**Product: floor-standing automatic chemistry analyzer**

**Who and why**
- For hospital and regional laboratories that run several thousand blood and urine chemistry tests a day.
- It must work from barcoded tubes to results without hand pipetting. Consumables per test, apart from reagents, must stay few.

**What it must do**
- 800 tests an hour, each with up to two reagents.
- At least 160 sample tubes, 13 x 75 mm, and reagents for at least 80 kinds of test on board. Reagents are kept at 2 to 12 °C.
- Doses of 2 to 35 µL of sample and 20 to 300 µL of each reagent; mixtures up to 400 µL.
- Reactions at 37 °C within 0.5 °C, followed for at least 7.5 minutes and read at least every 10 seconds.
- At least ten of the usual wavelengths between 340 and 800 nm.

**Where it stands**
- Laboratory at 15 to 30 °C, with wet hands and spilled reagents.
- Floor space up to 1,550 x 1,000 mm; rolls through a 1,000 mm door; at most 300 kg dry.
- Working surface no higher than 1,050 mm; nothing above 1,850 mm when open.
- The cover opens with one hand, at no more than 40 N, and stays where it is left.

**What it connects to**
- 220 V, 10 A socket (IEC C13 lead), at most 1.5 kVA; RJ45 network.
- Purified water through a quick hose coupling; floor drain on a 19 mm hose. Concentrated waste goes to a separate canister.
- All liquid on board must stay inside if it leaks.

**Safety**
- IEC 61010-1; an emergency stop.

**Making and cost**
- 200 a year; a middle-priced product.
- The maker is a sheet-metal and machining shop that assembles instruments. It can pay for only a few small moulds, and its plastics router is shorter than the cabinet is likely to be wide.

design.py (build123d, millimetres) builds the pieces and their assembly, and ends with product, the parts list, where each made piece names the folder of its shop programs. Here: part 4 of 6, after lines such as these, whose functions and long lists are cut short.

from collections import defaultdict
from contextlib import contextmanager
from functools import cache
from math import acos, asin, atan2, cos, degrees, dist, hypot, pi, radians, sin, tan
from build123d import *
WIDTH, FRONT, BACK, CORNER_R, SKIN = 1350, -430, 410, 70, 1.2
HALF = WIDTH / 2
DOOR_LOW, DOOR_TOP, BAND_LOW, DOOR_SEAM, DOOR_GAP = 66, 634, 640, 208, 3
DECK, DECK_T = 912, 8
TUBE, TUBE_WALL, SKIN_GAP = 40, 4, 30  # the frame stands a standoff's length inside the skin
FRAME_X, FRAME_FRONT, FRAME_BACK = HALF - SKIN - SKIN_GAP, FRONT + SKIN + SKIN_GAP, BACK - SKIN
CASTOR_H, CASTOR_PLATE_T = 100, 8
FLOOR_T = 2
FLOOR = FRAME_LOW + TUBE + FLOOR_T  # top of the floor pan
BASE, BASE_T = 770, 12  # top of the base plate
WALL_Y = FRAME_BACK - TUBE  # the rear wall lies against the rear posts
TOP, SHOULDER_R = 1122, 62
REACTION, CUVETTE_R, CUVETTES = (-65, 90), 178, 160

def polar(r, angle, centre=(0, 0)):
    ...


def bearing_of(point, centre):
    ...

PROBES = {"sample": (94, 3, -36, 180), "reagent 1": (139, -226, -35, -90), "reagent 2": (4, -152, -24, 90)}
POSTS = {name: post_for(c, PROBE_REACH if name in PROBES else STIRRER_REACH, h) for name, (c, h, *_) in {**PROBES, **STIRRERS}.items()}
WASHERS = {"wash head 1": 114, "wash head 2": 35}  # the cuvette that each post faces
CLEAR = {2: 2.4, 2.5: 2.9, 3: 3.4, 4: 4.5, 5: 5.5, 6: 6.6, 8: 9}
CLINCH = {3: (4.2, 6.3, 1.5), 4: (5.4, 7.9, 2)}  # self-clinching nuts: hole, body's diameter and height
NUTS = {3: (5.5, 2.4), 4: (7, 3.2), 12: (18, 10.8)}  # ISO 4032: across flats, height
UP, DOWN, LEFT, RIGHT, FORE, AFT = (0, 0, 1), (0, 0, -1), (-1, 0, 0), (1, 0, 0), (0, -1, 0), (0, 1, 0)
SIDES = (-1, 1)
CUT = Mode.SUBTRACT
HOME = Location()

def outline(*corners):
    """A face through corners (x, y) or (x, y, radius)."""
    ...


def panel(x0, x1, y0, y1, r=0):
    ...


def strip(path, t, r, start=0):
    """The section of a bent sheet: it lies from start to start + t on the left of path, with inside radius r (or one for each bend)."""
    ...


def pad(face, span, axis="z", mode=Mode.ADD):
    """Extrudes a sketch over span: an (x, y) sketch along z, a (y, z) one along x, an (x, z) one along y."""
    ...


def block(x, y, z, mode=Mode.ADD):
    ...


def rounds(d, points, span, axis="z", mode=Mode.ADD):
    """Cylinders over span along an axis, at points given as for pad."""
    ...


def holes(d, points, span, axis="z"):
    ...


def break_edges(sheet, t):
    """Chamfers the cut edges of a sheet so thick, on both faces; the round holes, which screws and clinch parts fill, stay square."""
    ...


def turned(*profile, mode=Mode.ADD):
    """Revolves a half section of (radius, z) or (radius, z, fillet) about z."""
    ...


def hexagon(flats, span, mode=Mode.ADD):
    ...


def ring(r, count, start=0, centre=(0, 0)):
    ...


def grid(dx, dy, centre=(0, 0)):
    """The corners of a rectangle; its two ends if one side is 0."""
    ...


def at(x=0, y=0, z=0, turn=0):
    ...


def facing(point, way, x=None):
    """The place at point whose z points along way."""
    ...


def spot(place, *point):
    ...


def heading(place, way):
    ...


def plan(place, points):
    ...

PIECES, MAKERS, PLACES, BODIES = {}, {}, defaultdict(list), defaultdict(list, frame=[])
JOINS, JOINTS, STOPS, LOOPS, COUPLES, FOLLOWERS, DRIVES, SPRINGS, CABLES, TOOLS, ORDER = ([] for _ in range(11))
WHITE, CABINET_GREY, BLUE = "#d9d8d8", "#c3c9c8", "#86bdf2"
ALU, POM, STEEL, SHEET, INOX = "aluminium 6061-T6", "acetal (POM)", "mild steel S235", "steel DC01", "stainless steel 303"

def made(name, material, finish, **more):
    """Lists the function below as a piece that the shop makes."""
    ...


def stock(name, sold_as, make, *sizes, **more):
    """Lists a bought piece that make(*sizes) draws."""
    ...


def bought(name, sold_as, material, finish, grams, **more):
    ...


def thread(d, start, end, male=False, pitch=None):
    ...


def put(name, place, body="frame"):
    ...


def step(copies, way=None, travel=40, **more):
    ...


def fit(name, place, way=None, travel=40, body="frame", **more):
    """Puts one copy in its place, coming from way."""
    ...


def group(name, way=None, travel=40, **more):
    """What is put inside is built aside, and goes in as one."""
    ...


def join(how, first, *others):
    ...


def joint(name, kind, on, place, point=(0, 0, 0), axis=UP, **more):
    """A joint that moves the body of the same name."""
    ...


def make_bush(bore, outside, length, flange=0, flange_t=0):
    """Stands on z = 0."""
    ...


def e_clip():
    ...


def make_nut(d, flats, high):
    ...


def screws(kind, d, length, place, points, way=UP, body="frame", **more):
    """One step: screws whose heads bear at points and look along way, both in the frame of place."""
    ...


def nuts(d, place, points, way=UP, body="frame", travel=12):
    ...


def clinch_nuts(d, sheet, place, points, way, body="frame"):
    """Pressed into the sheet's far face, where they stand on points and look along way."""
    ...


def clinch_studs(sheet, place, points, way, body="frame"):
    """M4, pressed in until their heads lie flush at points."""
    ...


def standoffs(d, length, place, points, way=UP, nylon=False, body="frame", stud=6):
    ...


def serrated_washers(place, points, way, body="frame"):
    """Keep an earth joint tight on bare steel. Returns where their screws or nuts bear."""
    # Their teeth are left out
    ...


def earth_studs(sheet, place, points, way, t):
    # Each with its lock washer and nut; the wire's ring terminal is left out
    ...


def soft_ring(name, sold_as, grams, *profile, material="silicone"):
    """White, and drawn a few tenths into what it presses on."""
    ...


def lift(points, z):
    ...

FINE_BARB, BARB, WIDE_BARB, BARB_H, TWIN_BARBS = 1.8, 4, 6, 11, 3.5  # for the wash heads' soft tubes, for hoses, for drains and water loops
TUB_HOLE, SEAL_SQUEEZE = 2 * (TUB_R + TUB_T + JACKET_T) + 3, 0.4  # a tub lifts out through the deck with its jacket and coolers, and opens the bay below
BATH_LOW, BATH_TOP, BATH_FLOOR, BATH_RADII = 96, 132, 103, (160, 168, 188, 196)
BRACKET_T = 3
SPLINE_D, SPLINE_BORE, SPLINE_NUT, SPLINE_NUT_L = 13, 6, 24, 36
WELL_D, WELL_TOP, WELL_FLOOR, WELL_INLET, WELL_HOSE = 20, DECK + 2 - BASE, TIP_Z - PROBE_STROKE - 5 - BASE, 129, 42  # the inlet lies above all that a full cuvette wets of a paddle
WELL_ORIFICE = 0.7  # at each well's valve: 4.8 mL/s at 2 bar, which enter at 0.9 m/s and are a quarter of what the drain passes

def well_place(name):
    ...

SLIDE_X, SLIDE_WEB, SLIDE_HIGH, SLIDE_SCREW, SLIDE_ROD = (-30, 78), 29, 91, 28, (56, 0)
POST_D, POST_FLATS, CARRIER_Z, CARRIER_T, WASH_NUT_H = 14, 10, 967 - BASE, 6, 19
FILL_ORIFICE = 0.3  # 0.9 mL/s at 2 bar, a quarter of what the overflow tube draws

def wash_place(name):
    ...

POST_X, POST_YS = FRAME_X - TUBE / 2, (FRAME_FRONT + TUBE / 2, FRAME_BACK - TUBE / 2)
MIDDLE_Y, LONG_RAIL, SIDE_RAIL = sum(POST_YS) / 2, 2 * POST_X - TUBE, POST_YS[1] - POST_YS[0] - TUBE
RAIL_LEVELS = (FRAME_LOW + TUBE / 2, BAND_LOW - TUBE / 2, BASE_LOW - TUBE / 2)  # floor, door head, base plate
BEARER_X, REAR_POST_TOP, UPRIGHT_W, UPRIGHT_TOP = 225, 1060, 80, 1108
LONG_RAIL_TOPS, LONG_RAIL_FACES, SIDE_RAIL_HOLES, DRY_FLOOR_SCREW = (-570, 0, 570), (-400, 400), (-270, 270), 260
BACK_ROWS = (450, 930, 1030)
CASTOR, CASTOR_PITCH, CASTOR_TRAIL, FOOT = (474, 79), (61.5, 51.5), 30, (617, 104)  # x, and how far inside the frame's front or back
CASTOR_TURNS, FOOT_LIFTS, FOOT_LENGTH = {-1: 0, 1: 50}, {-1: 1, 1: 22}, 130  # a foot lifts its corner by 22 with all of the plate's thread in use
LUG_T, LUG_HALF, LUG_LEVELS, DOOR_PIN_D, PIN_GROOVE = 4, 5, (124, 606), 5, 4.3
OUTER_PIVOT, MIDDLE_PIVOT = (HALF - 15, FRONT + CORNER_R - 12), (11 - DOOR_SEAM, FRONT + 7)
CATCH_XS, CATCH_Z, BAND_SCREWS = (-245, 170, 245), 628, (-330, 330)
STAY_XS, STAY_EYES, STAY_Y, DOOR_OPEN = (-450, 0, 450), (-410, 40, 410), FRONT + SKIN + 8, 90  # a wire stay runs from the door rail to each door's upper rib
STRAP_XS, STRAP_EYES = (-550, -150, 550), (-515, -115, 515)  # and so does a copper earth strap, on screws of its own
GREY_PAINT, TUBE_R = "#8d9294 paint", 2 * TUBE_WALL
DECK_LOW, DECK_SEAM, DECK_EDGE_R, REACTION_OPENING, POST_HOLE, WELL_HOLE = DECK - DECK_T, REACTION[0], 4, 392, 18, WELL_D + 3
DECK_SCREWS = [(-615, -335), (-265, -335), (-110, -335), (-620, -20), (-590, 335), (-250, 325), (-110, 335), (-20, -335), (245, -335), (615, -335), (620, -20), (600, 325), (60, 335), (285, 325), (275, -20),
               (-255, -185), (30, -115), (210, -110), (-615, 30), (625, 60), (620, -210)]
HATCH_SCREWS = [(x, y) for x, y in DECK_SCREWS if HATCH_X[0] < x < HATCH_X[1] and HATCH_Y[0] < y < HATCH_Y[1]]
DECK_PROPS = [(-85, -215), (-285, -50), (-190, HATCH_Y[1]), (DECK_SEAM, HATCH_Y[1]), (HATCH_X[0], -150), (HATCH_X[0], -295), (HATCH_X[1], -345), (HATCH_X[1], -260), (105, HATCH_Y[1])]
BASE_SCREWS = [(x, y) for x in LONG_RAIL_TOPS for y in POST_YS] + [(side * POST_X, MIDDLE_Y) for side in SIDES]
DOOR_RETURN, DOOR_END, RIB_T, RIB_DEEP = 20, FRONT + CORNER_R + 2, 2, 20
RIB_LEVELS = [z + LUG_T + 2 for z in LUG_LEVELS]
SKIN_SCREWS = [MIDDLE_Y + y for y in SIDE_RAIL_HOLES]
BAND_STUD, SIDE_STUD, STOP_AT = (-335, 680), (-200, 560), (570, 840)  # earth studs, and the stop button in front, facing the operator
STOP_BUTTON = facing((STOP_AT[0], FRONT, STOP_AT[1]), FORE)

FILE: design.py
@made("Outer door", SHEET, CABINET_GREY + " paint")
def make_outer_door():
    """The right one; turned upside down it is the left one."""
    edge, half = DOOR_SEAM + DOOR_GAP / 2, (DOOR_TOP - DOOR_LOW) / 2
    with BuildPart() as door:
        pad(strip([(edge, FRONT + DOOR_RETURN), (edge, FRONT), (HALF, FRONT), (HALF, DOOR_END)], SKIN, (SKIN, CORNER_R - SKIN)), (-half, half))
        break_edges(door, SKIN)
    return door.part


@made("Outer door rib", SHEET, CABINET_GREY + " paint")
def make_outer_door_rib():
    start, front, side, end = DOOR_SEAM + DOOR_GAP / 2 + SKIN + 1.5, FRONT + SKIN, HALF - SKIN, FRONT + CORNER_R
    with BuildPart() as rib:
        pad(outline((start, front), (side, front, CORNER_R - SKIN), (side, end), (side - 10, end, 2), (side - 10, front + 10, CORNER_R - SKIN - 10), (HALF - CORNER_R - 20, front + 10, 20), (HALF - CORNER_R - 60, front + RIB_DEEP, 20),
                    (start, front + RIB_DEEP, 2)), (-RIB_T / 2, RIB_T / 2))
        rounds(16, [OUTER_PIVOT], (-RIB_T / 2, RIB_T / 2))
        holes(DOOR_PIN_D + 0.2, [OUTER_PIVOT], (-2, 2))
        holes(CLEAR[4], [(STAY_EYES[2], STAY_Y), (STRAP_EYES[2], STAY_Y)], (-2, 2))
    return rib.part


@made("Middle door", SHEET, CABINET_GREY + " paint")
def make_middle_door():
    edge = DOOR_SEAM - DOOR_GAP / 2
    with BuildPart() as door:
        pad(strip([(-edge, FRONT + DOOR_RETURN), (-edge, FRONT), (edge, FRONT), (edge, FRONT + DOOR_RETURN)], SKIN, SKIN), (DOOR_LOW, DOOR_TOP))
        for z in LUG_LEVELS:  # the lugs pass through here
            block((-edge, 3 - edge), (FRONT, 0), (z - 2, z + LUG_T + 1), CUT)
        break_edges(door, SKIN)
    return door.part


@made("Middle door rib", SHEET, CABINET_GREY + " paint")
def make_middle_door_rib():
    half = DOOR_SEAM - DOOR_GAP / 2 - SKIN - 1.5
    with BuildPart() as rib:
        pad(panel(-half, half, FRONT + SKIN, FRONT + SKIN + RIB_DEEP - 4, 1), (-RIB_T / 2, RIB_T / 2))
        holes(DOOR_PIN_D + 0.2, [MIDDLE_PIVOT], (-2, 2))
        holes(CLEAR[4], [(STAY_EYES[1], STAY_Y), (STRAP_EYES[1], STAY_Y)], (-2, 2))
    return rib.part


@bought("Door catch", "magnetic push catch 40 x 14, 30 deep", "ABS", "white plastic", 14)
def make_door_catch():
    with BuildPart() as catch:
        block((-20, 20), (-7, 7), (0, 3))
        block((-10, 10), (-7, 7), (3, 24))
        rounds(11, [(0, 0)], (24, SKIN_GAP))
        holes(CLEAR[3], grid(30, 0), (0, 3))
    return catch.part


def fit_frame():
    front, back = POST_YS
    with group("frame"):
        posts = {(side, y): fit("Front post" if y == front else "Rear post", at(side * POST_X, y), (side, 0, 0)) for side in SIDES for y in POST_YS}
        rails = {}
        for y, way in ((front, FORE), (back, AFT)):
            for z in RAIL_LEVELS:
                if z != RAIL_LEVELS[1] or y == front:
                    rails[y, z] = fit("Door rail" if z == RAIL_LEVELS[1] else "Long rail", at(0, y, z), way, 60)
                    join("weld", rails[y, z], *(posts[side, y] for side in SIDES))
        for side in SIDES:
            for z in RAIL_LEVELS:
                join("weld", fit("Side rail", at(side * POST_X, MIDDLE_Y, z, 90 - 90 * side), (side, 0, 0), 60), *(posts[side, y] for y in POST_YS))
            join("weld", fit("Side rail", at(side * BEARER_X, MIDDLE_Y, RAIL_LEVELS[0]), DOWN, 60), *(rails[y, RAIL_LEVELS[0]] for y in POST_YS))
        join("weld", rails[back, RAIL_LEVELS[2]], *step([put("Hinge upright", at(x, back)) for x in HINGES], UP))
        for (side, y), post in posts.items():
            fore = 1 if y == front else -1
            plate = fit("Castor plate", facing((0, y - fore * TUBE / 2, CASTOR_H + CASTOR_PLATE_T / 2), (0, 0, side * fore), (side, 0, 0)), DOWN)
            join("weld", plate, post, rails[y, RAIL_LEVELS[0]])
        lugs = []
        for z, level in zip(LUG_LEVELS, RAIL_LEVELS):
            for side in SIDES:
                lugs.append((at(side * OUTER_PIVOT[0], OUTER_PIVOT[1], z, 90 + 90 * side), "Corner lug", posts[side, front], (side, 0, 0)))
            lugs.append((at(*MIDDLE_PIVOT, z, 90), "Front lug", rails[front, level], FORE))
        for place, name, member, way in lugs:
            join("weld", fit(name, place, way, 20), member)
    for (place, name, _, _), lug in zip(lugs, [copy for copy in BODIES["frame"] if " lug-" in copy]):
        join("press", fit("Door pin", place * Pos(0, 0, LUG_T), UP, 8), lug)
    for k, (side, y) in enumerate(posts, 1):
        fore = 1 if y == front else -1
        edge = y - fore * TUBE / 2
        place = at(side * CASTOR[0], edge + fore * CASTOR[1], CASTOR_H)
        swivel = place * Rot(0, 0, CASTOR_TURNS[side])
        axle = swivel * facing((-CASTOR_TRAIL, 0, 37.5 - CASTOR_H), AFT)
        fork = joint(f"castor {k}", "hinge", "frame", place)
        wheel = joint(f"wheel {k}", "hinge", fork, axle)
        step([put("Castor top", place), put("Castor fork", swivel, fork), put("Castor wheel", axle, wheel), put("Castor tyre", axle, wheel)], DOWN)
        for x, y in grid(*CASTOR_PITCH):
            screws("Button", 8, 12, place, [(x, y, -2.5)], DOWN, path=[[0, 0, -13], [2 * x, 2 * y, 0]])
        foot = at(side * FOOT[0], edge + fore * FOOT[1])
        with group(f"foot {k}", DOWN, 50):
            fit("Levelling foot", foot * Pos(0, 0, FOOT_LIFTS[side]))
            nuts(12, foot, [(0, 0, CASTOR_H - NUTS[12][1])], travel=60)  # bears the load under the plate


def fit_base_plate():
    screws("Button", 4, 6, HOME, serrated_washers(HOME, FRAME_EARTHS, AFT), AFT)
    fit("Base plate", at(z=BASE), path=[[0, 0, 2], [0, -900, 0]])
    screws("Cap", 4, 16, HOME, lift(BASE_SCREWS, BASE))


def fit_deck():
    step([put("Deck pillar", at(*p, BASE)) for p in DECK_SCREWS + DECK_PROPS], UP, 12)
    with group("deck", UP, 220):
        halves = [fit("Left deck", at(z=DECK)), fit("Right deck", at(z=DECK), RIGHT, 20)]
        join("glue", halves[1], halves[0], fit("Hood switch", HOOD_SWITCH, DOWN, 10))
    step([put("Deck screw", at(*p, DECK)) for p in DECK_SCREWS if p not in HATCH_SCREWS], UP, 20)
    # Flush wipers and seals close the deck round every shaft, post and well, and down to the bath's rim.
    seat, cup, well, rim, bath = POST_HOLE / 2 + 0.2, WELL_HOLE / 2 + 0.2, WELL_D / 2 - 0.15, REACTION_OPENING / 2 + SEAL_SQUEEZE, BASE + BATH_TOP - DECK - SEAL_SQUEEZE
    for d, points in ((SPLINE_D, POSTS.values()), (POST_D, [spot(wash_place(name), 0, 0, 0)[:2] for name in WASHERS])):
        wiper = soft_ring(f"Deck wiper {d}", f"rod wiper {d} x {POST_HOLE} x 6, silicone", 0.7, (d / 2 + 0.8, -6), (seat, -6), (seat, 0), (d / 2 + 0.02, 0), (d / 2 + 0.02, -0.6), (d / 2 + 0.8, -2))
        for p in points:
            join("press", fit(wiper, at(*p, DECK), UP, 130), halves[p[0] > DECK_SEAM])
    sleeve = soft_ring("Well seal", f"silicone sleeve {WELL_D} x {WELL_HOLE} x 6", 0.9, (well, -6), (cup, -6), (cup, 0), (well, 0))
    for k, name in enumerate(POSTS, 1):
        join("press", fit(sleeve, well_place(name) * Pos(0, 0, DECK - BASE), UP, 12), f"Wash well-{k}")
    edging = soft_ring("Bath seal", f"EPDM angle profile 10 x 5, joined to a ring of {REACTION_OPENING}", 35, (rim - 5, bath), (rim, bath), (rim, 0), (rim - 2, 0), (rim - 2, bath + 2), (rim - 5, bath + 1), material="rubber EPDM")
    join("glue", fit(edging, at(*REACTION, DECK), UP, 130), "Bath-1")


def fit_hatch():
    """Comes out with its four screws, while hood, walls and heads stay."""
    with group("hatch", UP, 30):
        join("glue", fit("Deck hatch", at(z=DECK)), fit("Hatch seal", at(z=DECK), UP, 10))
    step([put("Deck screw", at(*p, DECK)) for p in HATCH_SCREWS], UP, 20)


def door_loop(kind, door, x, eye, opened, slack, under):
    """A ring terminal at each end; it hangs in a loop behind the shut door."""
    y = FRAME_FRONT - 4
    low = RIB_LEVELS[1] - (dist((x, y), opened) + slack - abs(eye[0] - x)) / 2
    cable(kind, (x, y + 1.8, CATCH_Z - 3), (x, y, RIB_LEVELS[1]), (x, y, low), (door, (*eye, low)), (door, (*eye, RIB_LEVELS[1] - under)), bend=9)


def fit_doors():
    middle = (DOOR_LOW + DOOR_TOP) / 2
    # The stays come taut at a right angle and take the hand's force. Range and stops name what would meet some degrees later, the doors' edges and the posts or lugs
    edge, corner = (HALF - SKIN, DOOR_END), (FRAME_X - TUBE_R, FRAME_FRONT + TUBE - TUBE_R)
    near, far = dist(edge, OUTER_PIVOT), dist(corner, OUTER_PIVOT)
    outer_open = bearing_of(corner, OUTER_PIVOT) - bearing_of(edge, OUTER_PIVOT) - degrees(acos((near**2 + far**2 - TUBE_R**2) / (2 * near * far)))
    notch = (3 + DOOR_GAP / 2 - DOOR_SEAM, FRONT + SKIN)
    middle_open = 360 + bearing_of(notch, MIDDLE_PIVOT) - degrees(acos(-LUG_HALF / dist(notch, MIDDLE_PIVOT)))
    screws("Button", 4, 6, HOME, [(x, FRAME_FRONT, CATCH_Z) for x in STAY_XS], FORE)
    screws("Button", 4, 6, HOME, serrated_washers(HOME, [(x, FRAME_FRONT, CATCH_Z) for x in STRAP_XS], FORE), FORE)
    for name, side, x, stop, pin in zip(("left door", "middle door", "right door"), (-1, 0, 1), CATCH_XS, ("Front post-1", "Front lug-1", "Front post-2"), (4, 6, 5)):
        seat = facing((x, FRAME_FRONT, CATCH_Z), FORE)
        catch = fit("Door catch", seat, FORE, 20)
        screws("Button", 3, 6, seat, lift(grid(30, 0), 3))
        kind, flip = "Outer door" if side else "Middle door", Rot(0, 180 * (side < 0), 0)
        with group(name, path=[[0, 0, 5.5], [10 * side, -80, 0]]):
            door = fit(kind, at(z=middle) * flip if side else HOME, body=name)
            join("weld", door, *(fit(f"{kind} rib", at(z=z + RIB_T / 2) * flip, way, 80, name) for z, way in zip(RIB_LEVELS, (DOWN, UP))))
            eye, earth = (STAY_EYES[side + 1], STAY_Y), (STRAP_EYES[side + 1], STAY_Y)
            screws("Button", 4, 6, HOME, [(*eye, RIB_LEVELS[1] + RIB_T)], UP, name)
            nuts(4, HOME, [(*eye, RIB_LEVELS[1])], DOWN, name)
            screws("Button", 4, 8, HOME, [(*earth, RIB_LEVELS[1] + RIB_T)], UP, name)
            nuts(4, HOME, serrated_washers(HOME, [(*earth, RIB_LEVELS[1])], DOWN, name), DOWN, name)
        pivot = (side * OUTER_PIVOT[0], OUTER_PIVOT[1]) if side else MIDDLE_PIVOT
        for kind, xs, point, *sizes in ((WIRE_ROPE, STAY_XS, eye, 0, 4), (EARTH, STRAP_XS, earth, 60, 6)):  # the strap, 2.5 mm2, has 0.002 ohm
            door_loop(kind, name, xs[side + 1], point, polar(dist(point, pivot), bearing_of(point, pivot) + (DOOR_OPEN if side > 0 else -DOOR_OPEN), pivot), *sizes)
        join("snap", fit(e_clip(), at(*pivot, LUG_LEVELS[1] + LUG_T + PIN_GROOVE + 0.025, -90), AFT, 10), f"Door pin-{pin}")
        opening = round(outer_open if side else middle_open, 1)
        joint(name, "hinge", "frame", HOME, (*pivot, middle), UP if side > 0 else DOWN, range=[0, opening], holds_by="hand")
        STOPS.extend({"joint": name, "at": end, "between": [door, other]} for end, other in ((0, catch), (opening, stop)))


def fit_skins():
    for side in SIDES:
        standoffs(4, SKIN_GAP, HOME, [(side * FRAME_X, y, z) for y in SKIN_SCREWS for z in RAIL_LEVELS], (side, 0, 0))
    with group("band", FORE, 900):
        earth_studs(fit("Band", HOME), HOME, [(HALF, *BAND_STUD)], LEFT, SKIN)
        fit("Stop button", STOP_BUTTON, FORE, 35)
        ring_nut = stock("Stop button nut", "ring nut M22 x 1", make_nut, 22, 27, 5, material="PA6", finish="black plastic", grams=2, threads=[thread(22, (0, 0, 0), (0, 0, 5), pitch=1)])
        fit(ring_nut, STOP_BUTTON * Pos(0, 0, -SKIN - 5), AFT, 35)
    screws("Cap", 4, 6, HOME, [(x, POST_YS[0] - 5, BAND_LOW + SKIN) for x in BAND_SCREWS])
    for side, name in zip(SIDES, ("Left side panel", "Right side panel")):
        with group(name.lower(), (side, 0, 0)):
            earth_studs(fit(name, HOME), HOME, [(side * HALF, *SIDE_STUD)], (-side, 0, 0), SKIN)
        screws("Button", 4, 8, HOME, [(side * HALF, y, z) for y in SKIN_SCREWS for z in RAIL_LEVELS], (side, 0, 0))


# ================================================================ rear wall, hinges and hood
PIVOT_Y, PIVOT_Z, HOOD_OPEN, HINGES, DECK_BUMPER = 282, 1100, 62, (-476, 357), 4
# The hood's pieces are drawn shut, about its pivot.
HOOD_TOP, HOOD_RIM, HOOD_NOSE, HOOD_TAIL, HOOD_T = TOP - PIVOT_Z, DECK + DECK_BUMPER - PIVOT_Z, -702, -25, 4
HOOD_HALF, HOOD_DRAFT, HOOD_LEAN, HOOD_BROW_R, CHEEK_SLANT = 675, 3, 12, 130, 23
WINDOW_HALF, WINDOW_REAR, WINDOW_R, WINDOW_LAP, WINDOW_T, RAIL_HIGH = 566, -263, 35, 16, 3, 104
HOOD_SEAM, BOND_GAP = WINDOW_HALF - WINDOW_LAP, 0.3
HOOD_BUMPERS = grid(2 * (HOOD_SEAM + 30), 0, (0, PIVOT_Y + HOOD_NOSE + 2))  # in the deck, under the hood's rim
STIFFENER_Y, STIFFENER_T, STIFFENER_LOW, STIFFENER_BEVEL = (-238, -52), 2, -160, 45
STIFFENER_SCREWS, STIFFENER_STEP = grid(500, 112, (0, -143)), (440, 3)  # beyond this x both long edges step back
ARM_HALF, HINGE_T, ARM_SCREWS = 21.5, 2.5, grid(22, 142, (0, -151))
HOOD_SCREWS = [(x + u, v) for x in HINGES for u, v in ARM_SCREWS]
ARM_TOP = HOOD_TOP - HOOD_T - STIFFENER_T
CHEEK_HALF, CHEEK_SCREWS = 18.5, [(29, z - PIVOT_Z) for z in (976, 1022, 1096)]
LEVER = polar(32, 255)  # the gas spring's pin on the shut arm
STRUT_FOOT, STRUT_LENGTH, STRUT_STROKE, PIN_D, SLEEVE_D, CONE_H = (70, -109), 145, 40, 6, 10, 1.75
HANDLE_HALF, HANDLE_SPAN, HANDLE_DEEP, HANDLE_R = 537, (6, 31), 20, 2  # its span is up the front wall from the rim
GRIP_HALF, GRIP_LIP, GRIP_ROOF, GRIP_DEEP = 505, 22, 25, 17  # the fingers' recess, 25 above the rim and 21 deep, with a lip to hook behind
MAGNET_X, MAGNET_D = 522, 10
HOOD_SWITCH = facing((MAGNET_X + 8, FRONT + 32, DECK_LOW), DOWN)
WINDOW_FRAME, WINDOW_FRAME_T = 22, 2
SURROUND_T, SURROUND_GAP, SURROUND_LIP = 8, 15, 266
SURROUND_HALF = FRAME_X + SURROUND_GAP + SURROUND_T
SURROUND_SCREWS = [(WALL_Y + TUBE / 2, z) for z in (960, 1020)]
SERVICE_X, SERVICE_TOP, SERVICE_GAP = (-646, 417), 1087, 3


def hood_nose(z):
    return HOOD_NOSE + (z - HOOD_RIM) * tan(radians(HOOD_LEAN))


def hood_side(z):
    return HOOD_HALF - (z - HOOD_RIM) * tan(radians(HOOD_DRAFT))


def hood_tail(z):
    return HOOD_TAIL - (HOOD_TOP - HOOD_T - z) * tan(radians(CHEEK_SLANT))


def hood_body(depth, low=HOOD_RIM, rear=HOOD_TAIL):
    """All that lies more than depth under the hood's outer face."""
    top, nose, side = HOOD_TOP - depth, depth / cos(radians(HOOD_LEAN)), depth / cos(radians(HOOD_DRAFT))
    with BuildPart() as body:
        pad(outline((rear, low), (rear, top), (hood_nose(top) + nose, top, HOOD_BROW_R - depth), (hood_nose(low) + nose, low)), (-WIDTH, WIDTH), "x")
        pad(outline((side - hood_side(low - 9), low - 9), (hood_side(low - 9) - side, low - 9), (hood_side(top + 9) - side, top + 9), (side - hood_side(top + 9), top + 9)), (-WIDTH, WIDTH), "y", Mode.INTERSECT)
        fillet([e for e in body.edges() if abs(e.center().X) > HALF / 2 and e.center().Z > low + 1 and e.center().Y < rear - 1], SHOULDER_R - depth)
    return body.part


def hood_profile(rear, low, depth, t):
    """The section of a layer from depth to depth + t under the hood's top and front."""
    return strip([(rear, HOOD_TOP), (hood_nose(HOOD_TOP), HOOD_TOP), (hood_nose(low), low)], t, HOOD_BROW_R - depth - t, depth)


def hood_end(side):
    # The shell is longer than the router's table, so it is bonded from two formed ends, a roof and a front rail
    with BuildPart() as end:
        add(hood_body(0))
        add(hood_body(HOOD_T, HOOD_RIM - 5, HOOD_TAIL + 5), mode=CUT)
        block((-WIDTH, HOOD_SEAM), (-WIDTH, WIDTH), (-WIDTH, WIDTH), CUT)
        pad(outline((hood_tail(50), 50), (hood_tail(-200), -200), (50, -200), (50, 50)), (0, WIDTH), "x", CUT)
        if side < 0:
            mirror(about=Plane.YZ, mode=Mode.REPLACE)
    return end.part


@made("Left hood end", "ABS", WHITE + " plastic")
def make_left_hood_end():
    return hood_end(-1)


@made("Right hood end", "ABS", WHITE + " plastic")
def make_right_hood_end():
    return hood_end(1)


@made("Hood roof", "ABS", WHITE + " plastic")
def make_hood_roof():
    with BuildPart() as roof:
        block((BOND_GAP - HOOD_SEAM, HOOD_SEAM - BOND_GAP), (WINDOW_REAR - WINDOW_LAP, HOOD_TAIL), (HOOD_TOP - HOOD_T, HOOD_TOP))
        holes(CLEAR[4], STIFFENER_SCREWS, (0, HOOD_TOP))
    return roof.part


def hood_front():
    """The front wall's outer face, with y up its slope from the rim and z outward."""
    return facing((0, HOOD_NOSE, HOOD_RIM), (0, -cos(radians(HOOD_LEAN)), sin(radians(HOOD_LEAN))), RIGHT)


def grip_outline(top):
    return panel(-GRIP_HALF, GRIP_HALF, -20, top, 15)


@made("Hood rail", "ABS", WHITE + " plastic")
def make_hood_rail():
    with BuildPart() as rail:
        block((BOND_GAP - HOOD_SEAM, HOOD_SEAM - BOND_GAP), (1, RAIL_HIGH), (-HOOD_T, 0))
        pad(grip_outline(GRIP_LIP), (-HOOD_T, 0), mode=CUT)
    return rail.part


@made("Window", "acrylic", "#3a6cc8 plastic")
def make_window():
    """Bonded inside the shell."""
    with BuildPart() as window:
        pad(hood_profile(WINDOW_REAR, HOOD_RIM + 4, HOOD_T, WINDOW_T), (-WINDOW_HALF, WINDOW_HALF), "x")
        fillet([e for e in window.edges() if e.length < WINDOW_T + 0.01 and e.center().Y > WINDOW_REAR - 1], WINDOW_R)
        with Locations(hood_front()):
            block((-HANDLE_HALF - 0.5, HANDLE_HALF + 0.5), (-5, HANDLE_SPAN[1] + 0.5), (-20, 0), CUT)
    return window.part


@made("Window frame", "ABS", WHITE + " plastic")
def make_window_frame():
    """Bonded inside the shell round the window's edge; it laps the seams between roof and ends."""
    half, rear = WINDOW_HALF + WINDOW_FRAME, WINDOW_REAR + WINDOW_FRAME
    with BuildPart() as frame:
        pad(hood_profile(rear, HOOD_RIM + 4, HOOD_T, WINDOW_FRAME_T), (-half, half), "x")
        fillet([e for e in frame.edges() if e.length < WINDOW_FRAME_T + 0.01 and e.center().Y > rear - 1], WINDOW_R + WINDOW_FRAME)
        pad(panel(-WINDOW_HALF - 0.5, WINDOW_HALF + 0.5, HOOD_NOSE - 50, WINDOW_REAR + 0.5, WINDOW_R + 0.5), (HOOD_RIM, HOOD_TOP), mode=CUT)
    return frame.part


@made("Hood handle", "ABS", "#e4e2e0 plastic")
def make_hood_handle():
    """A bar behind the front rim, hollowed for the fingers, which reach it from outside through the notch in the rail."""
    with BuildPart() as handle:
        pad(panel(-HANDLE_HALF, HANDLE_HALF, *HANDLE_SPAN, 3), (-HANDLE_DEEP, 0))
        fillet(handle.edges().group_by(Axis.Z)[0], HANDLE_R)
        pad(grip_outline(GRIP_ROOF), (-GRIP_DEEP, 0), mode=CUT)
        holes(MAGNET_D + 0.2, [(MAGNET_X, -HANDLE_DEEP / 2)], (0, HANDLE_SPAN[0] + MAGNET_D + 0.1), "y")
    return handle.part


@bought("Hood switch", "reed switch 28 x 12 x 8 with adhesive back, open at rest", "ABS", "white plastic", 4)
def make_hood_switch():
    with BuildPart() as switch:
        pad(panel(-14, 14, -6, 6, 2), (0, 8))
    return switch.part


@made("Hood stiffener", SHEET, "#cfcdcc paint")
def make_hood_stiffener():
    front, rear = STIFFENER_Y
    with BuildPart() as stiffener:
        path = [(hood_side(STIFFENER_LOW), STIFFENER_LOW), (hood_side(HOOD_TOP), HOOD_TOP), (-hood_side(HOOD_TOP), HOOD_TOP), (-hood_side(STIFFENER_LOW), STIFFENER_LOW)]
        pad(strip(path, STIFFENER_T, SHOULDER_R - HOOD_T - STIFFENER_T, HOOD_T), STIFFENER_Y, "y")
        knee = HOOD_TOP - SHOULDER_R - 4
        pad(outline((front - 1, STIFFENER_LOW + STIFFENER_BEVEL), (front + STIFFENER_BEVEL, STIFFENER_LOW - 3), (front - 1, STIFFENER_LOW - 3)), (-WIDTH, WIDTH), "x", CUT)
        pad(outline((rear + 1, knee), (hood_tail(STIFFENER_LOW) - 10, STIFFENER_LOW - 3), (rear + 1, STIFFENER_LOW - 3)), (-WIDTH, WIDTH), "x", CUT)
        for side in SIDES:
            for edge in STIFFENER_Y:
                block((side * STIFFENER_STEP[0], side * WIDTH), (edge - STIFFENER_STEP[1], edge + STIFFENER_STEP[1]), (HOOD_RIM, HOOD_TOP), CUT)
        holes(4, HOOD_SCREWS, (ARM_TOP - 1, HOOD_TOP))
        holes(CLINCH[4][0], STIFFENER_SCREWS, (ARM_TOP - 1, HOOD_TOP))
        holes(4.5, [(y, -120) for y in (-185, -120)], (-WIDTH, WIDTH), "x")  # keys for the adhesive
        break_edges(stiffener, STIFFENER_T)
    return stiffener.part

def hinge_arm(side):
    # Half of a channel, whose side runs on as a gooseneck round the lip of the surround. In one piece it is too deep for the brake
    with BuildPart() as arm:
        pad(strip([(ARM_HALF, -50), (ARM_HALF, ARM_TOP), (0.2, ARM_TOP)], HINGE_T, HINGE_T), (-240, 30), "y")
        pad(outline((-236, 20), (-40, 20), (-40, -20, 8), (-20, -20, 5), (-8, 9, 8), (11, 9, 8), (16, -44, 10), (-52, -44, 22), (-68, -1, 20), (-236, -1, 4)), (-30, 30), "x", Mode.INTERSECT)
        holes(CLEAR[4], ARM_SCREWS, (0, ARM_TOP))
        holes(PIN_D + 0.1, [(0, 0), LEVER], (-30, 30), "x")
        if side < 0:
            mirror(about=Plane.YZ, mode=Mode.REPLACE)
    return arm.part


@made("Left hinge arm", SHEET, "#cfcdcc paint")
def make_left_hinge_arm():
    return hinge_arm(-1)


@made("Right hinge arm", SHEET, "#cfcdcc paint")
def make_right_hinge_arm():
    return hinge_arm(1)


def hinge_cheek(side):
    """Carries the pivot on its horn, whose nose stops the open hood, and the gas spring at its foot."""
    wall = WALL_Y - SKIN - PIVOT_Y
    stop = bearing_of(LEVER, (0, 0)) - HOOD_OPEN
    nose = [polar(SLEEVE_D / 2, stop - 90, polar(r, stop)) for r in (38, 22)]
    with BuildPart() as cheek:
        pad(strip([(38, wall), (CHEEK_HALF - HINGE_T, wall), (CHEEK_HALF - HINGE_T, -50)], HINGE_T, HINGE_T), (-140, 12))
        pad(outline((wall + 1, 10), (-37, 10, 6), (*nose[0], 1), (*nose[1], 3), (-14, -16, 8), (30, -16, 20), (58, -75, 30), (58, -136, 8), (wall + 1, -136)), (0, 50), "x", Mode.INTERSECT)
        holes(PIN_D + 0.1, [(0, 0), STRUT_FOOT], (0, CHEEK_HALF), "x")
        holes(CLEAR[4], CHEEK_SCREWS, (wall - 5, wall), "y")
        if side < 0:
            mirror(about=Plane.YZ, mode=Mode.REPLACE)
    return cheek.part


@made("Left hinge cheek", SHEET, "#b9b8ba paint")
def make_left_hinge_cheek():
    return hinge_cheek(-1)


@made("Right hinge cheek", SHEET, "#b9b8ba paint")
def make_right_hinge_cheek():
    return hinge_cheek(1)


def make_lock_nut():
    with BuildPart() as nut:
        hexagon(10, (0, 5.2))
        turned((0, 5.2), (4.7, 5.2), (4, 7), (0, 7))
        holes(6, [(0, 0)], (0, 7))
    return nut.part


def make_clevis_pin(length):
    with BuildPart() as pin:
        turned((0, 2), (4.5, 2), (5, 1.5), (5, 0), (2.98, 0), (2.98, -length), (2, -length), (2, -length - 0.75), (2.98, -length - 0.75), (2.98, -length - 2), (2.5, -length - 2.5), (0, -length - 2.5))
    return pin.part


# The hood weighs 11 kg: 17 N m open, 32 N m shut. Two gas springs give 22 and 27 N m. Each pivot's nut presses its conical washers with 3.7 kN,
# so that the four friction washers hold 15 N m, three times what is left.
GAS_SPRING = "gas spring with eyes 6/15, stroke 40, length 145, 400 N"


@bought("Gas spring tube", GAS_SPRING, STEEL, "black paint", 45)
def make_gas_spring_tube():
    with BuildPart() as tube:
        rounds(12, [(0, 0)], (-3, 3))
        block((0, 16), (-4, 4), (-3, 3))
        rounds(15, [(0, 0)], (16, 86), "x")
        holes(6.1, [(0, 0)], (20, 86), "x")
        holes(6.1, [(0, 0)], (-3, 3))
    return tube.part


@bought("Gas spring rod", GAS_SPRING, "steel C45", "chrome", 23)
def make_gas_spring_rod():
    with BuildPart() as rod:
        rounds(12, [(0, 0)], (-3, 3))
        block((-16, 0), (-4, 4), (-3, 3))
        rounds(6, [(0, 0)], (-83, -16), "x")
        holes(6.1, [(0, 0)], (-3, 3))
    return rod.part


def surround_edge(z):
    return SURROUND_LIP - (TOP - z) * tan(radians(CHEEK_SLANT))


@made("Surround", "ABS", WHITE + " plastic")
def make_surround():
    """One strip, bent hot; its front edge follows the hood's slanting tail and is square to the sheet all along."""
    x, z = SURROUND_HALF - SHOULDER_R, TOP - SHOULDER_R
    with BuildPart() as surround:
        pad(strip([(SURROUND_HALF, DECK), (SURROUND_HALF, TOP), (-SURROUND_HALF, TOP), (-SURROUND_HALF, DECK)], SURROUND_T, SHOULDER_R - SURROUND_T), (100, BACK), "y")
        block((-x, x), (0, SURROUND_LIP), (z, TOP + 1), CUT)
        pad(outline((0, DECK), (surround_edge(DECK), DECK), (surround_edge(z), z), (0, z)), (-HALF, HALF), "x", CUT)
        for side in SIDES:
            fans = []
            for a in range(0, 91, 15):
                edge = surround_edge(z + SHOULDER_R * sin(radians(a)))
                fans.append(Wire.make_polygon([(side * (x + r * cos(radians(a))), y, z + r * sin(radians(a))) for r, y in ((45, 0), (70, 0), (70, edge), (45, edge))]))
            add(Solid.make_loft(fans), mode=CUT)
        holes(CLEAR[4], SURROUND_SCREWS, (-HALF, HALF), "x")
    return surround.part


def wall_outline(low):
    half, top, r = SURROUND_HALF - SURROUND_T - 0.5, TOP - SURROUND_T - 0.5, SHOULDER_R - SURROUND_T
    return outline((-half, low), (half, low), (half, top, r), (-half, top, r))


WALL_ROWS = (930, 1045)
WALL_SCREWS = [(FRAME_X - TUBE / 2, z) for z in WALL_ROWS]
HINGE_SCREWS = [(x + side * u, PIVOT_Z + v) for x in HINGES for side in SIDES for u, v in CHEEK_SCREWS]
SERVICE_SCREWS = [(TUBE / 2 - FRAME_X, z) for z in WALL_ROWS]
SERVICE_PORTS = (-548, 314)


@made("Rear wall", SHEET, "#c6c5c6 paint")
def make_rear_wall():
    with BuildPart() as wall:
        pad(wall_outline(DECK), (-SKIN, 0), "y")
        block(SERVICE_X, (-2, 1), (DECK - 1, SERVICE_TOP), CUT)
        holes(CLEAR[4], WALL_SCREWS, (-2, 1), "y")
        holes(CLEAR[4], HINGE_SCREWS, (-2, 1), "y")
    return wall.part


@made("Service panel", SHEET, "#c6c5c6 paint")
def make_service_panel():
    top = SERVICE_TOP - SERVICE_GAP
    with BuildPart() as sheet:
        pad(panel(SERVICE_X[0] + SERVICE_GAP, SERVICE_X[1] - SERVICE_GAP, DECK, top, 1), (-SKIN, 0), "y")
        for x in SERVICE_PORTS:  # finger notch, and the holes and slots for a tube guide
            block((x - 26, x + 26), (-2, 1), (top - 9, top + 1), CUT)
            holes(5, grid(34, 0, (x, 1052)), (-2, 1), "y")
            for u, z in grid(34, 0, (x, 950)):
                pad(panel(u - 2.5, u + 2.5, z - 7, z + 7, 2.5), (-2, 1), "y", CUT)
        holes(CLEAR[4], HINGE_SCREWS, (-2, 1), "y")
        holes(CLEAR[4], SERVICE_SCREWS, (-2, 1), "y")
    return sheet.part


def hinge_pin(place, point, half, body):
    """A clevis pin with its clip, through cheeks whose outer faces lie at +-half."""
    length = 2 * half + 0.4
    name = stock(f"Clevis pin 6x{2 * half:g}", f"clevis pin 6 x {2 * half:g} with clip groove", make_clevis_pin, length, material=INOX, finish="stainless steel", grams=11)
    pin = fit(name, place * facing((half, *point), RIGHT), RIGHT, length + 5, body)
    join("snap", fit(e_clip(), place * facing((half - length - 0.725, *point), RIGHT), heading(place, FORE), 10, body), pin)
    return pin


def spacer_sleeves(place, point, length, body):
    name = stock(f"Nylon sleeve 6x{length}", f"spacer sleeve 6.2 x {SLEEVE_D} x {length}, nylon", make_bush, 6.2, SLEEVE_D, length, material="PA6", finish="white plastic", grams=1)
    return step([put(name, place * facing((side * 3.3, *point), (side, 0, 0)), body) for side in SIDES], (0, -0.7, -0.7), 70)


def fit_rear_wall():
    fit("Rear wall", at(y=WALL_Y), FORE, 5)
    screws("Button", 4, 6, HOME, serrated_washers(HOME, [(x, WALL_Y - SKIN, z) for x, z in WALL_SCREWS], FORE), FORE)
    fit("Service panel", at(y=WALL_Y), FORE, 5)
    screws("Button", 4, 6, HOME, serrated_washers(HOME, [(x, WALL_Y - SKIN, z) for x, z in SERVICE_SCREWS], FORE), FORE)


def fit_hood():
    fixed = [at(x, PIVOT_Y, PIVOT_Z) for x in HINGES]
    swung = [place * Rot(-HOOD_OPEN, 0, 0) for place in fixed]
    hood = at(0, PIVOT_Y, PIVOT_Z) * Rot(-HOOD_OPEN, 0, 0)
    inside = heading(hood, DOWN)
    cheeks = []
    for place in fixed:
        for side, name in zip(SIDES, ("Left hinge cheek", "Right hinge cheek")):
            cheeks.append(fit(name, place, UP, 200))
            screws("Button", 4, 8, place, [(side * x, WALL_Y - SKIN - HINGE_T - PIVOT_Y, z) for x, z in CHEEK_SCREWS], FORE)
    for side in SIDES:
        standoffs(4, SURROUND_GAP, HOME, [(side * FRAME_X, *p) for p in SURROUND_SCREWS], (side, 0, 0))
    bumper = stock("Hood bumper", "push-in bumper 10 x 4, ribbed stem for a 4.5 hole", make_bush, 0, CLEAR[4], DECK_T - 2, 10, DECK_BUMPER, material="rubber", finish="#e2dccb plastic", grams=0.5)
    for p, deck in zip(HOOD_BUMPERS, ("Left deck-1", "Right deck-1")):
        join("press", fit(bumper, facing((*p, DECK), DOWN), UP, 10), deck)
    for k, (foot, place) in enumerate(zip(fixed, swung), 1):
        step([put(name, place, "hood") for name in ("Left hinge arm", "Right hinge arm")], FORE, 60)
        washer = stock("Friction washer", "thrust washer 6.4 x 14 x 0.5, bronze", make_bush, 6.4, 14, 0.5, material="phosphor bronze", finish="brass", grams=0.5)
        step([put(washer, foot * facing((side * CHEEK_HALF, 0, 0), (side, 0, 0))) for side in SIDES], FORE, 70)
        inner = CHEEK_HALF - HINGE_T - CONE_H
        cone = stock("Conical spring washer M6", "DIN6796 M6", make_bush, 6.4, 14, CONE_H)  # drawn as a flat ring of its pressed height
        spacer = stock("Pivot spacer", f"spacer sleeve 6.2 x 10 x {2 * inner:g}, steel", make_bush, 6.2, 10, 2 * inner, material=STEEL, finish="zinc steel", grams=11)
        step([put(cone, foot * facing((side * inner, 0, 0), (side, 0, 0))) for side in SIDES], FORE, 70)
        fit(spacer, foot * facing((-inner, 0, 0), RIGHT), FORE, 70)
        screws("Cap", 6, 50, place, [(ARM_HALF, 0, 0)], RIGHT, "hood")
        fit(stock("Lock nut M6", "ISO7040 M6", make_lock_nut), place * facing((-ARM_HALF, 0, 0), LEFT), LEFT, 10, "hood")
        low, high = Vector(spot(foot, 0, *STRUT_FOOT)), Vector(spot(place, 0, *LEVER))
        along, out = (high - low).normalized(), (high - low).length
        tube, rod = f"gas spring {k}", f"gas spring rod {k}"
        step([put("Gas spring rod", facing(low, RIGHT, -along), rod), put("Gas spring tube", facing(high, RIGHT, -along), tube)], (0, -0.7, -0.7), 60)
        spacer_sleeves(foot, STRUT_FOOT, 12, "frame")
        hinge_pin(foot, STRUT_FOOT, CHEEK_HALF, "frame")
        sleeves = spacer_sleeves(place, LEVER, 15, "hood")
        hinge_pin(place, LEVER, ARM_HALF, "hood")
        joint(rod, "hinge", "frame", HOME, low, RIGHT)
        joint(tube, "slide", rod, HOME, high, along, range=[STRUT_LENGTH - STRUT_STROKE - out, STRUT_LENGTH - out])
        LOOPS.append({"between": [tube, "hood"], "at": list(high), "axis": RIGHT})
    fit("Surround", HOME, AFT, 300)
    for side in SIDES:
        screws("Button", 4, 16, HOME, [(side * SURROUND_HALF, *p) for p in SURROUND_SCREWS], (side, 0, 0))
    with group("hood", heading(hood, UP), 250):
        stiffener = fit("Hood stiffener", hood, body="hood")
        clinch_studs(stiffener, hood, lift(HOOD_SCREWS, ARM_TOP + STIFFENER_T), DOWN, "hood")
        clinch_nuts(4, stiffener, hood, lift(STIFFENER_SCREWS, ARM_TOP), DOWN, "hood")
        roof = fit("Hood roof", hood, heading(hood, UP), 20, "hood")
        screws("Button", 4, 8, hood, lift(STIFFENER_SCREWS, HOOD_TOP), UP, "hood")
        ends = [fit(name, hood, (side, 0, 0), 130, "hood") for side, name in zip(SIDES, ("Left hood end", "Right hood end"))]
        rail = fit("Hood rail", hood * hood_front(), heading(hood, FORE), 20, "hood")
        window = fit("Window", hood, heading(hood, (0, 0.1, -1)), 230, "hood")
        frame = fit("Window frame", hood, heading(hood, (0, 0.1, -1)), 230, "hood")
        bar = hood * hood_front() * Pos(0, 0, -HOOD_T)
        with group("hood handle", heading(bar, DOWN), 30):
            handle = fit("Hood handle", bar, body="hood")
            magnet = stock("Hood magnet", f"neodymium magnet {MAGNET_D} x {MAGNET_D}", make_bush, 0, MAGNET_D, MAGNET_D, material=STEEL, finish="nickel", grams=6)
            join("glue", handle, fit(magnet, bar * facing((MAGNET_X, HANDLE_SPAN[0] + 0.1, -HANDLE_DEEP / 2), AFT), heading(bar, FORE), 15, "hood"))
        join("glue", stiffener, *ends)
        join("glue", window, roof, rail, *ends)
        join("glue", frame, roof, *ends)
        join("glue", rail, handle)
    for place in swung:
        nuts(4, place, lift(ARM_SCREWS, ARM_TOP - HINGE_T), DOWN, "hood")
    joint("hood", "hinge", "frame", fixed[0], (-HINGES[0], 0, 0), LEFT, range=[-HOOD_OPEN, 0], holds_by=["Friction washer-1", "Left hinge arm-1"])
    STOPS.append({"joint": "hood", "at": -HOOD_OPEN, "between": [ends[0], "Hood bumper-1"]})
    STOPS.append({"joint": "hood", "at": 0, "between": [sleeves[1], cheeks[-1]]})


# ================================================================ behind the doors: liquids at the left and in the middle, electrics at the right
GALVANISED = "galvanised steel DX51D"
PANEL_Y, PANEL_T, PANEL_HIGH, PANEL_DEEP, SHELF_SLOT = -230, 2, 372, 64, (9, 38)  # a panel's origin is the middle of its front face's foot
FLUID_PANEL, FLUID_HALF, BOARD_PANEL, BOARD_HALF = at(0, PANEL_Y, FLOOR), 195, at(415, PANEL_Y, FLOOR), 180
PANEL_FEET = [(x, y) for x in (-150, 150) for y in (18, 52)]
SYRINGES = {probe: FLUID_PANEL * Pos(x, -SLIDE_WEB - BRACKET_T, 192) for probe, x in zip(PROBES, (-144, -24, 96))}
MANIFOLDS = {name: FLUID_PANEL * facing((x, PANEL_T, 100), AFT, LEFT) for name, x in (("water", -124), ("wells", 0), ("vacuum", 124))}
MANIFOLD_SIZE, VALVE_XS, MANIFOLD_INLET, GALLERY_Z, SEAT_Z, OUTLET_Z, MANIFOLD_SCREWS = (120, 30, 30), (-44, -26, -8, 10, 28), 44, 8, 15, 18, [(-35, -11), (19, -11)]
# What each valve feeds. Water: three syringes, by ferrule fittings; wash liquid, by a tee where the detergent joins; two rinses. Wells: three probes; both stirrers; the bath.
# Vacuum: five needles, of which three share their valve with an overflow tube. Each with its barbs and their orifice.
OUTLETS = {"water": ["ferrule"] * 3 + ["tee", ((FINE_BARB, FINE_BARB), FILL_ORIFICE)], "wells": [((BARB,), WELL_ORIFICE)] * 3 + [((BARB, BARB), WELL_ORIFICE), ((BARB,), 0)],
           "vacuum": [((FINE_BARB,), 0)] + [((FINE_BARB, FINE_BARB), 0)] * 3 + [((FINE_BARB,), 0)]}
TEE_H, TEE_PORT, CHECK_VALVE_L = 10, (0, -7, 5), 12
CLOG_SENSOR, CLOG_SCREWS = FLUID_PANEL * facing((-54, PANEL_T, 310), AFT, LEFT), grid(44, 0)
NIPPLE_H, FOOT_T, LOW_PORT, TANK_OVERFLOW = 12, 2, 15, 30
# All that holds or moves liquid stands in a pan of 18 L with a leak sensor; the electrics have a floor of their own beside it.
FLOOR_HALF, FLOOR_Y, PAN_EDGE, RIM_H, RIM_RELIEF, LEAK_SENSOR, LEAK_SENSOR_D = POST_X - TUBE / 2 - 1, (FRAME_FRONT, FRAME_BACK - 1), 222, 30, 5, (-340, -110), 26
# The dilute waste leaves over the pan's rim by a bore of 16: 5 L/min through 2 m of level hose, against 1.2 that the wells can bring.
DRAIN_D, DRAIN_BORE, DRAIN_Z, DRAIN_NIPPLE = 19, 16, 52, 22
# Mains parts lie between the board panel and a steel cover; a duct carries that on to the inlet and switch. Sizes count from the board panel's origin.
MAINS_Y, MAINS_HALF, MAINS_ROOF, MAINS_FOOT, DUCT_X, DUCT_H = 155, BOARD_HALF + SKIN + 0.3, 55, 20, (20, 175), 115
MAINS_SCREWS, DUCT_SCREWS = [(x, MAINS_Y + 12) for x in (-150, -30)], [(DUCT_X[0] - 12, y) for y in (230, 560)]
DUCT_MOUTH, HEATER_GLAND = (85, 70), (50, 85)  # x and z of the grommet in the cover's back; how far out and up the heater's gland ends
# Pumps, and the two valves that stand beside them. name: kind, place on the floor
PUMPS = {
    "dosing pump": ("Wash pump", (-150, -70)), "well pump": ("Wash pump", (-150, 20)), "detergent pump": ("Detergent pump", (-330, 40)),
    "vacuum pump": ("Vacuum pump", (125, 190)), "bath pump": ("Bath pump", (-20, 150)), "coolant pump": ("Coolant pump", (-120, 318)),
    "waste pump": ("Waste pump", (-280, 130)), "degasser pump": ("Degasser pump", (0, 50)), "inlet valve": ("Inlet valve", (-520, 60)), "drain valve": ("Drain valve", (-150, 230)),
}
# kind: as sold, body's diameter and length, nipples' size, grams
PUMP_SIZES = {
    "Wash pump": ("diaphragm liquid pump 24 V 12 W, 1.2 L/min, with relief valve at 2 bar, EPDM", 40, 110, BARB, 330),
    "Detergent pump": ("solenoid metering pump 24 V 4 W, 50 microlitres a stroke, with non-return valves, EPDM", 30, 60, BARB, 90),
    "Vacuum pump": ("diaphragm vacuum pump 24 V 36 W, 25 L/min, EPDM", 70, 160, BARB, 1400),
    "Bath pump": ("brushless magnetic-drive pump 24 V 8 W, 6 L/min, 2 m head", 46, 90, WIDE_BARB, 300),
    "Coolant pump": ("brushless magnetic-drive pump 12 V 15 W, 8 L/min, with reservoir", 56, 100, WIDE_BARB, 420),
    "Waste pump": ("diaphragm liquid pump 24 V 8 W, 0.3 L/min, draws against 0.8 bar of vacuum, runs dry, EPDM", 36, 80, WIDE_BARB, 180),
    "Degasser pump": ("diaphragm vacuum pump 24 V 3 W, 1 L/min, to 0.9 bar of vacuum, with non-return valve, EPDM", 30, 60, BARB, 70),
    "Inlet valve": ("solenoid valve 2/2, closed at rest, 24 V 5 W, 6 bar, with flow regulator 0.4 L/min, EPDM", 32, 60, WIDE_BARB, 110),
    "Drain valve": ("direct solenoid valve 2/2, closed at rest, 12 V 8 W, orifice 4, EPDM", 32, 60, WIDE_BARB, 130),
}
# name: as sold, diameter, height, nipples on top and their size, sides with a low nipple, grams, material, finish, place on the floor
VESSELS = {
    "Water filter": ("water filter capsule 5 micron with foot, three nipples", 60, 120, 3, BARB, (), 130, "PP", "white plastic", (-150, 130)),
    "Degasser": ("membrane degasser module with foot, three nipples", 70, 110, 3, BARB, (), 180, "PP", "white plastic", (0, -60)),
    "Vacuum vessel": ("vacuum vessel 1.4 L with float switch and drain", 110, 170, 2, BARB, (-1,), 330, "PP", "white plastic", (140, 20)),
    "Exhaust filter": ("water-repellent air filter capsule 0.2 micron with foot, 50 L/min", 50, 90, 2, BARB, (), 80, "PP", "white plastic", (130, 300)),
    "Bath heater": ("flow heater 220 V 300 W with flow switch, thermostat and thermal fuse, terminal box IP65 with cable gland", 50, 150, 2, WIDE_BARB, (), 580, "stainless steel 304", "stainless steel", (180, -95)),
    "Waste collector": (f"waste collector 1 L on a skirt, with float switch, thirteen inlets and a vent on top, outlet {DRAIN_D}", 140, 120, 14, WIDE_BARB, (), 400, "PP", "white plastic", (-400, 220)),
}
TANKS = {"Water tank": ("tank 10 L with float valve, float switch, vent and overflow", (200, 270, 200), 750, (-490, -200)), "Detergent bottle": ("canister 2 L with level switch", (100, 120, 180), 170, (-300, -270))}
BOARD_SIZE, BOARD_SCREWS, BOARD_STANDOFF, BOARD_PROPS = (160, 100), grid(150, 90), 8, grid(0, 92, (15, 0))
BOARD_SEATS = {name: BOARD_PANEL * facing((x, PANEL_T - BOARD_STANDOFF - 2, z), FORE) for name, x, z in (("lifts", -84, 310), ("swings", 84, 310), ("disks", -84, 195), ("screws", 84, 195), ("main", 84, 80))}
CHANNEL_XS, INPUT_XS = (-52, -26, 0, 26, 52), [-59.5 + 17 * k for k in range(8)]
MOTOR_PLUGS, OUTPUT_PLUGS, SENSOR_PLUGS = ([(x, y) for x in CHANNEL_XS] for y in (43, -31, -43))
INPUT_PLUGS, SWITCH_PLUGS, POWER_PLUG, BUS_PLUGS, NETWORK_PLUG = [(x, y) for y in (43, -43) for x in INPUT_XS], [(x, -31) for x in INPUT_XS[1:7]], (-72, 0), [(73, 14), (73, -14)], (40, 15)
SUPPLIES = {"Motor supply": ("24 V 600 W, 25 A", (225, 124, 41), 1150, -84), "Cooler supply": ("12 V 350 W, 29 A", (215, 115, 30), 760, 84)}
SUPPLY_SCREWS, SUPPLY_Z, RELAY_SCREWS, STRIP_SCREWS = grid(150, 50), 245, grid(47.6, 0), grid(100, 0)
RELAYS = {name: BOARD_PANEL * facing((x, PANEL_T, 50), AFT, DOWN) for name, x in (("heater", 20), ("reagent disk 1", 75), ("reagent disk 2", 130))}
MAINS_STRIP, CABLE_WINDOW = BOARD_PANEL * facing((-100, PANEL_T, 35), AFT, LEFT), (-84, 90)
STOP_RELAY, FUSE_BLOCK, LAMP_SUPPLY = BOARD_PANEL * facing((-34, 0, 95), FORE, DOWN), BOARD_PANEL * facing((-135, 0, 90), FORE, DOWN), BOARD_PANEL * facing((75, PANEL_T, 98), AFT, LEFT)
FUSE_SIZE, FUSE_SCREWS, LAMP_SUPPLY_SIZE, LAMP_SUPPLY_SCREWS = (90, 50, 28), grid(78, 0), (75, 30, 20), grid(66, 0)
FUSES = {"reagent disk 1": 15, "reagent disk 2": 15, "main board": 7.5, "coolant pump": 3, "fans": 1, "controls": 1}  # amperes
SMALL_ELECTRICS = [(MAINS_STRIP, STRIP_SCREWS), (FUSE_BLOCK, FUSE_SCREWS), (LAMP_SUPPLY, LAMP_SUPPLY_SCREWS)]
EARTH_STUDS, BACK_STUD = [(-25, 25), (-25, 55)], (-565, 230)  # the first stud is the inlet's alone
FRAME_EARTHS = [(x, POST_YS[0] + TUBE / 2, RAIL_LEVELS[2]) for x in LONG_RAIL_FACES]
BACK_HALF, BACK_FACE = HALF - SKIN - 0.5, facing((0, BACK, 0), AFT, LEFT)  # seen from behind, x runs to the right and y up
RADIATOR, RADIATOR_SCREWS, FAN_XS, FAN_SCREWS = BACK_FACE * facing((-250, 330, -SKIN), DOWN), grid(225, 105), (-60, 60), grid(105, 105)
INLET, ANALYZER_SWITCH, NETWORK_SOCKET, COUPLINGS = (-520, 230), (-460, 230), (-400, 230), {"water": (480, 230), "strong waste": (420, 230)}
DRAIN_COUPLING, LEVEL_SOCKET = (570, FLOOR + DRAIN_Z), (360, 230)  # the socket takes the float switch of the canister for strong waste
BACK_SCREWS = [(x, z) for x in LONG_RAIL_FACES for z in RAIL_LEVELS[::2]] + grid(2 * POST_X, 0, (0, BACK_ROWS[0]))
UPPER_BACK_SCREWS = grid(2 * POST_X, 0, (0, BACK_ROWS[2])) + [(x, z) for x in HINGES for z in BACK_ROWS[1:]]
PAN_SCREWS = [(x, y) for x in LONG_RAIL_TOPS[:2] for y in POST_YS] + [(-BEARER_X, MIDDLE_Y)]
DRY_SCREWS = [(x, y) for x in (DRY_FLOOR_SCREW, LONG_RAIL_TOPS[2]) for y in POST_YS]
VENT, VENT_PITCH = (100, 5), 12


def vents(centre, rows, span, axis="z"):
    for k in range(rows):
        y = centre[1] + (k - (rows - 1) / 2) * VENT_PITCH
        pad(panel(centre[0] - VENT[0] / 2, centre[0] + VENT[0] / 2, y - VENT[1] / 2, y + VENT[1] / 2, VENT[1] / 2), span, axis, CUT)


def seen_from_front(place, points):
    """Where points of a unit fall on the upright panel that it is screwed to."""
    return [tuple(spot(place, *p)[::2]) for p in points]


def pump_feet(d):
    return grid(0, d + 14)


def pump_nipples(d, length):
    return grid(0, d / 2, (length / 2 - d / 3, 0))


def vessel_nipples(d, count):
    return ring(d / 2 - 12, count)


def pan_nuts():
    units = [(PUMP_SIZES[kind][1], xy) for kind, xy in PUMPS.values()] + [(d, xy) for _, d, *_, xy in VESSELS.values()] + [(LEAK_SENSOR_D, LEAK_SENSOR)]
    return plan(FLUID_PANEL, PANEL_FEET) + [p for d, xy in units for p in plan(Pos(*xy), pump_feet(d))]


def dry_nuts():
    return plan(BOARD_PANEL, PANEL_FEET + MAINS_SCREWS + DUCT_SCREWS)


@made("Floor pan", GALVANISED, "zinc steel")
def make_floor_pan():
    """Its rim also carries the free edge: 250 N there bend it by 1 mm, with 90 MPa. Corners and screws are sealed."""
    t, top, (x0, x1), (y0, y1) = FLOOR_T, RIM_H - FLOOR_T, (-FLOOR_HALF, PAN_EDGE), FLOOR_Y
    with BuildPart() as pan:
        pad(strip([(x0, top), (x0, -t), (x1, -t), (x1, top)], t, t), (y0 + RIM_RELIEF, y1 - RIM_RELIEF), "y")
        pad(strip([(y0, top), (y0, -t), (y1, -t), (y1, top)], t, t), (x0 + RIM_RELIEF, x1 - RIM_RELIEF), "x")
        holes(CLEAR[4], PAN_SCREWS, (-t, 0))
        holes(CLINCH[4][0], pan_nuts(), (-t, 0))
    return pan.part


@bought("Corner seal", "polyurethane seam sealant, 1 mL", "rubber", "grey plastic", 1)
def make_corner_seal():
    """Fills the relief at a corner of the pan, which lies at the origin."""
    with BuildPart() as bead:
        pad(outline((0, 0, 4), (RIM_RELIEF, 0), (RIM_RELIEF, RIM_RELIEF), (0, RIM_RELIEF)), (-FLOOR_T, RIM_H - FLOOR_T))
    return bead.part


@bought("Leak sensor", "optical floor leak sensor 5 V with bracket, trips at 1 mm of liquid", "PP", "black plastic", 15)
def make_leak_sensor():
    d = LEAK_SENSOR_D
    with BuildPart() as sensor:
        pad(panel(-6, 6, -d / 2 - 13, d / 2 + 13, 4), (0, FOOT_T))
        turned((0, 0), (d / 2, 0), (d / 2, NIPPLE_H, 2), (0, NIPPLE_H))
        block((-d, d), (-4, 4), (0, 0.5), CUT)
        holes(CLEAR[4], pump_feet(d), (0, FOOT_T))
    return sensor.part


@made("Electrics floor", GALVANISED, "zinc steel")
def make_electrics_floor():
    """Lies on a bearer at the left, and is flanged at the right."""
    t, span = FLOOR_T, (-FLOOR_T, 0)
    with BuildPart() as floor:
        pad(strip([(PAN_EDGE + 2, -t), (FLOOR_HALF, -t), (FLOOR_HALF, RIM_H - t)], t, t), FLOOR_Y, "y")
        holes(CLEAR[4], DRY_SCREWS, span)
        holes(CLINCH[4][0], dry_nuts(), span)
        for centre, rows in (((355, -122), 6), ((475, -122), 6), ((340, 60), 12)):  # air enters under the supplies, and for the radiator
            vents(centre, rows, span)
        break_edges(floor, t)
    return floor.part


def heater_entry():
    """Where the heater's cord passes the cover's side, as y and z."""
    return VESSELS["Bath heater"][-1][1] - PANEL_Y, HEATER_GLAND[1]


@made("Mains cover", GALVANISED, "zinc steel")
def make_mains_cover():
    """Laps the board panel's sides. Under the drip tray it leaves a slot for the looms and the warm air, 230 above the nearest terminal."""
    t, half, y, lap = SKIN, MAINS_HALF, MAINS_Y, PANEL_DEEP - 10
    with BuildPart() as sheet:
        pad(strip([(half, lap), (half, y), (-half, y), (-half, lap)], t, t), (4, PANEL_HIGH - 4))
        pad(strip([(y, DUCT_H), (y, PANEL_HIGH), (y - MAINS_ROOF, PANEL_HIGH)], t, t), (4 - half, half - 4), "x")
        pad(strip([(y - t, DUCT_H), (y - t, 0), (y + MAINS_FOOT, 0)], t, t), (4 - half, -10), "x")
        holes(CLEAR[4], MAINS_SCREWS, (0, t))
        holes(40, [DUCT_MOUTH], (y - t, y), "y")
        holes(14, [heater_entry()], (-half, t - half), "x")
        for *_, x in SUPPLIES.values():
            vents((x, SUPPLY_Z + 60), 6, (y - t, y), "y")
    return sheet.part


@made("Mains duct", GALVANISED, "zinc steel")
def make_mains_duct():
    (left, right), t = DUCT_X, SKIN
    with BuildPart() as duct:
        pad(strip([(left - MAINS_FOOT, 0), (left, 0), (left, DUCT_H), (right, DUCT_H), (right, 0)], t, t), (MAINS_Y + 0.5, FLOOR_Y[1] - PANEL_Y), "y")
        holes(CLEAR[4], DUCT_SCREWS, (0, t))
    return duct.part


def equipment_panel(half):
    """A shallow box; the looms lie on its top flange."""
    t, inner = PANEL_T, half - 2 * PANEL_T
    pad(strip([(PANEL_DEEP, PANEL_HIGH), (0, PANEL_HIGH), (0, 0), (PANEL_DEEP, 0)], t, t), (2 - inner, inner - 2), "x")
    pad(strip([(-half, PANEL_DEEP), (-half, 0), (half, 0), (half, PANEL_DEEP)], t, t), (2 * t + 2, PANEL_HIGH - 2 * t - 2))
    holes(CLEAR[4], PANEL_FEET, (0, t))
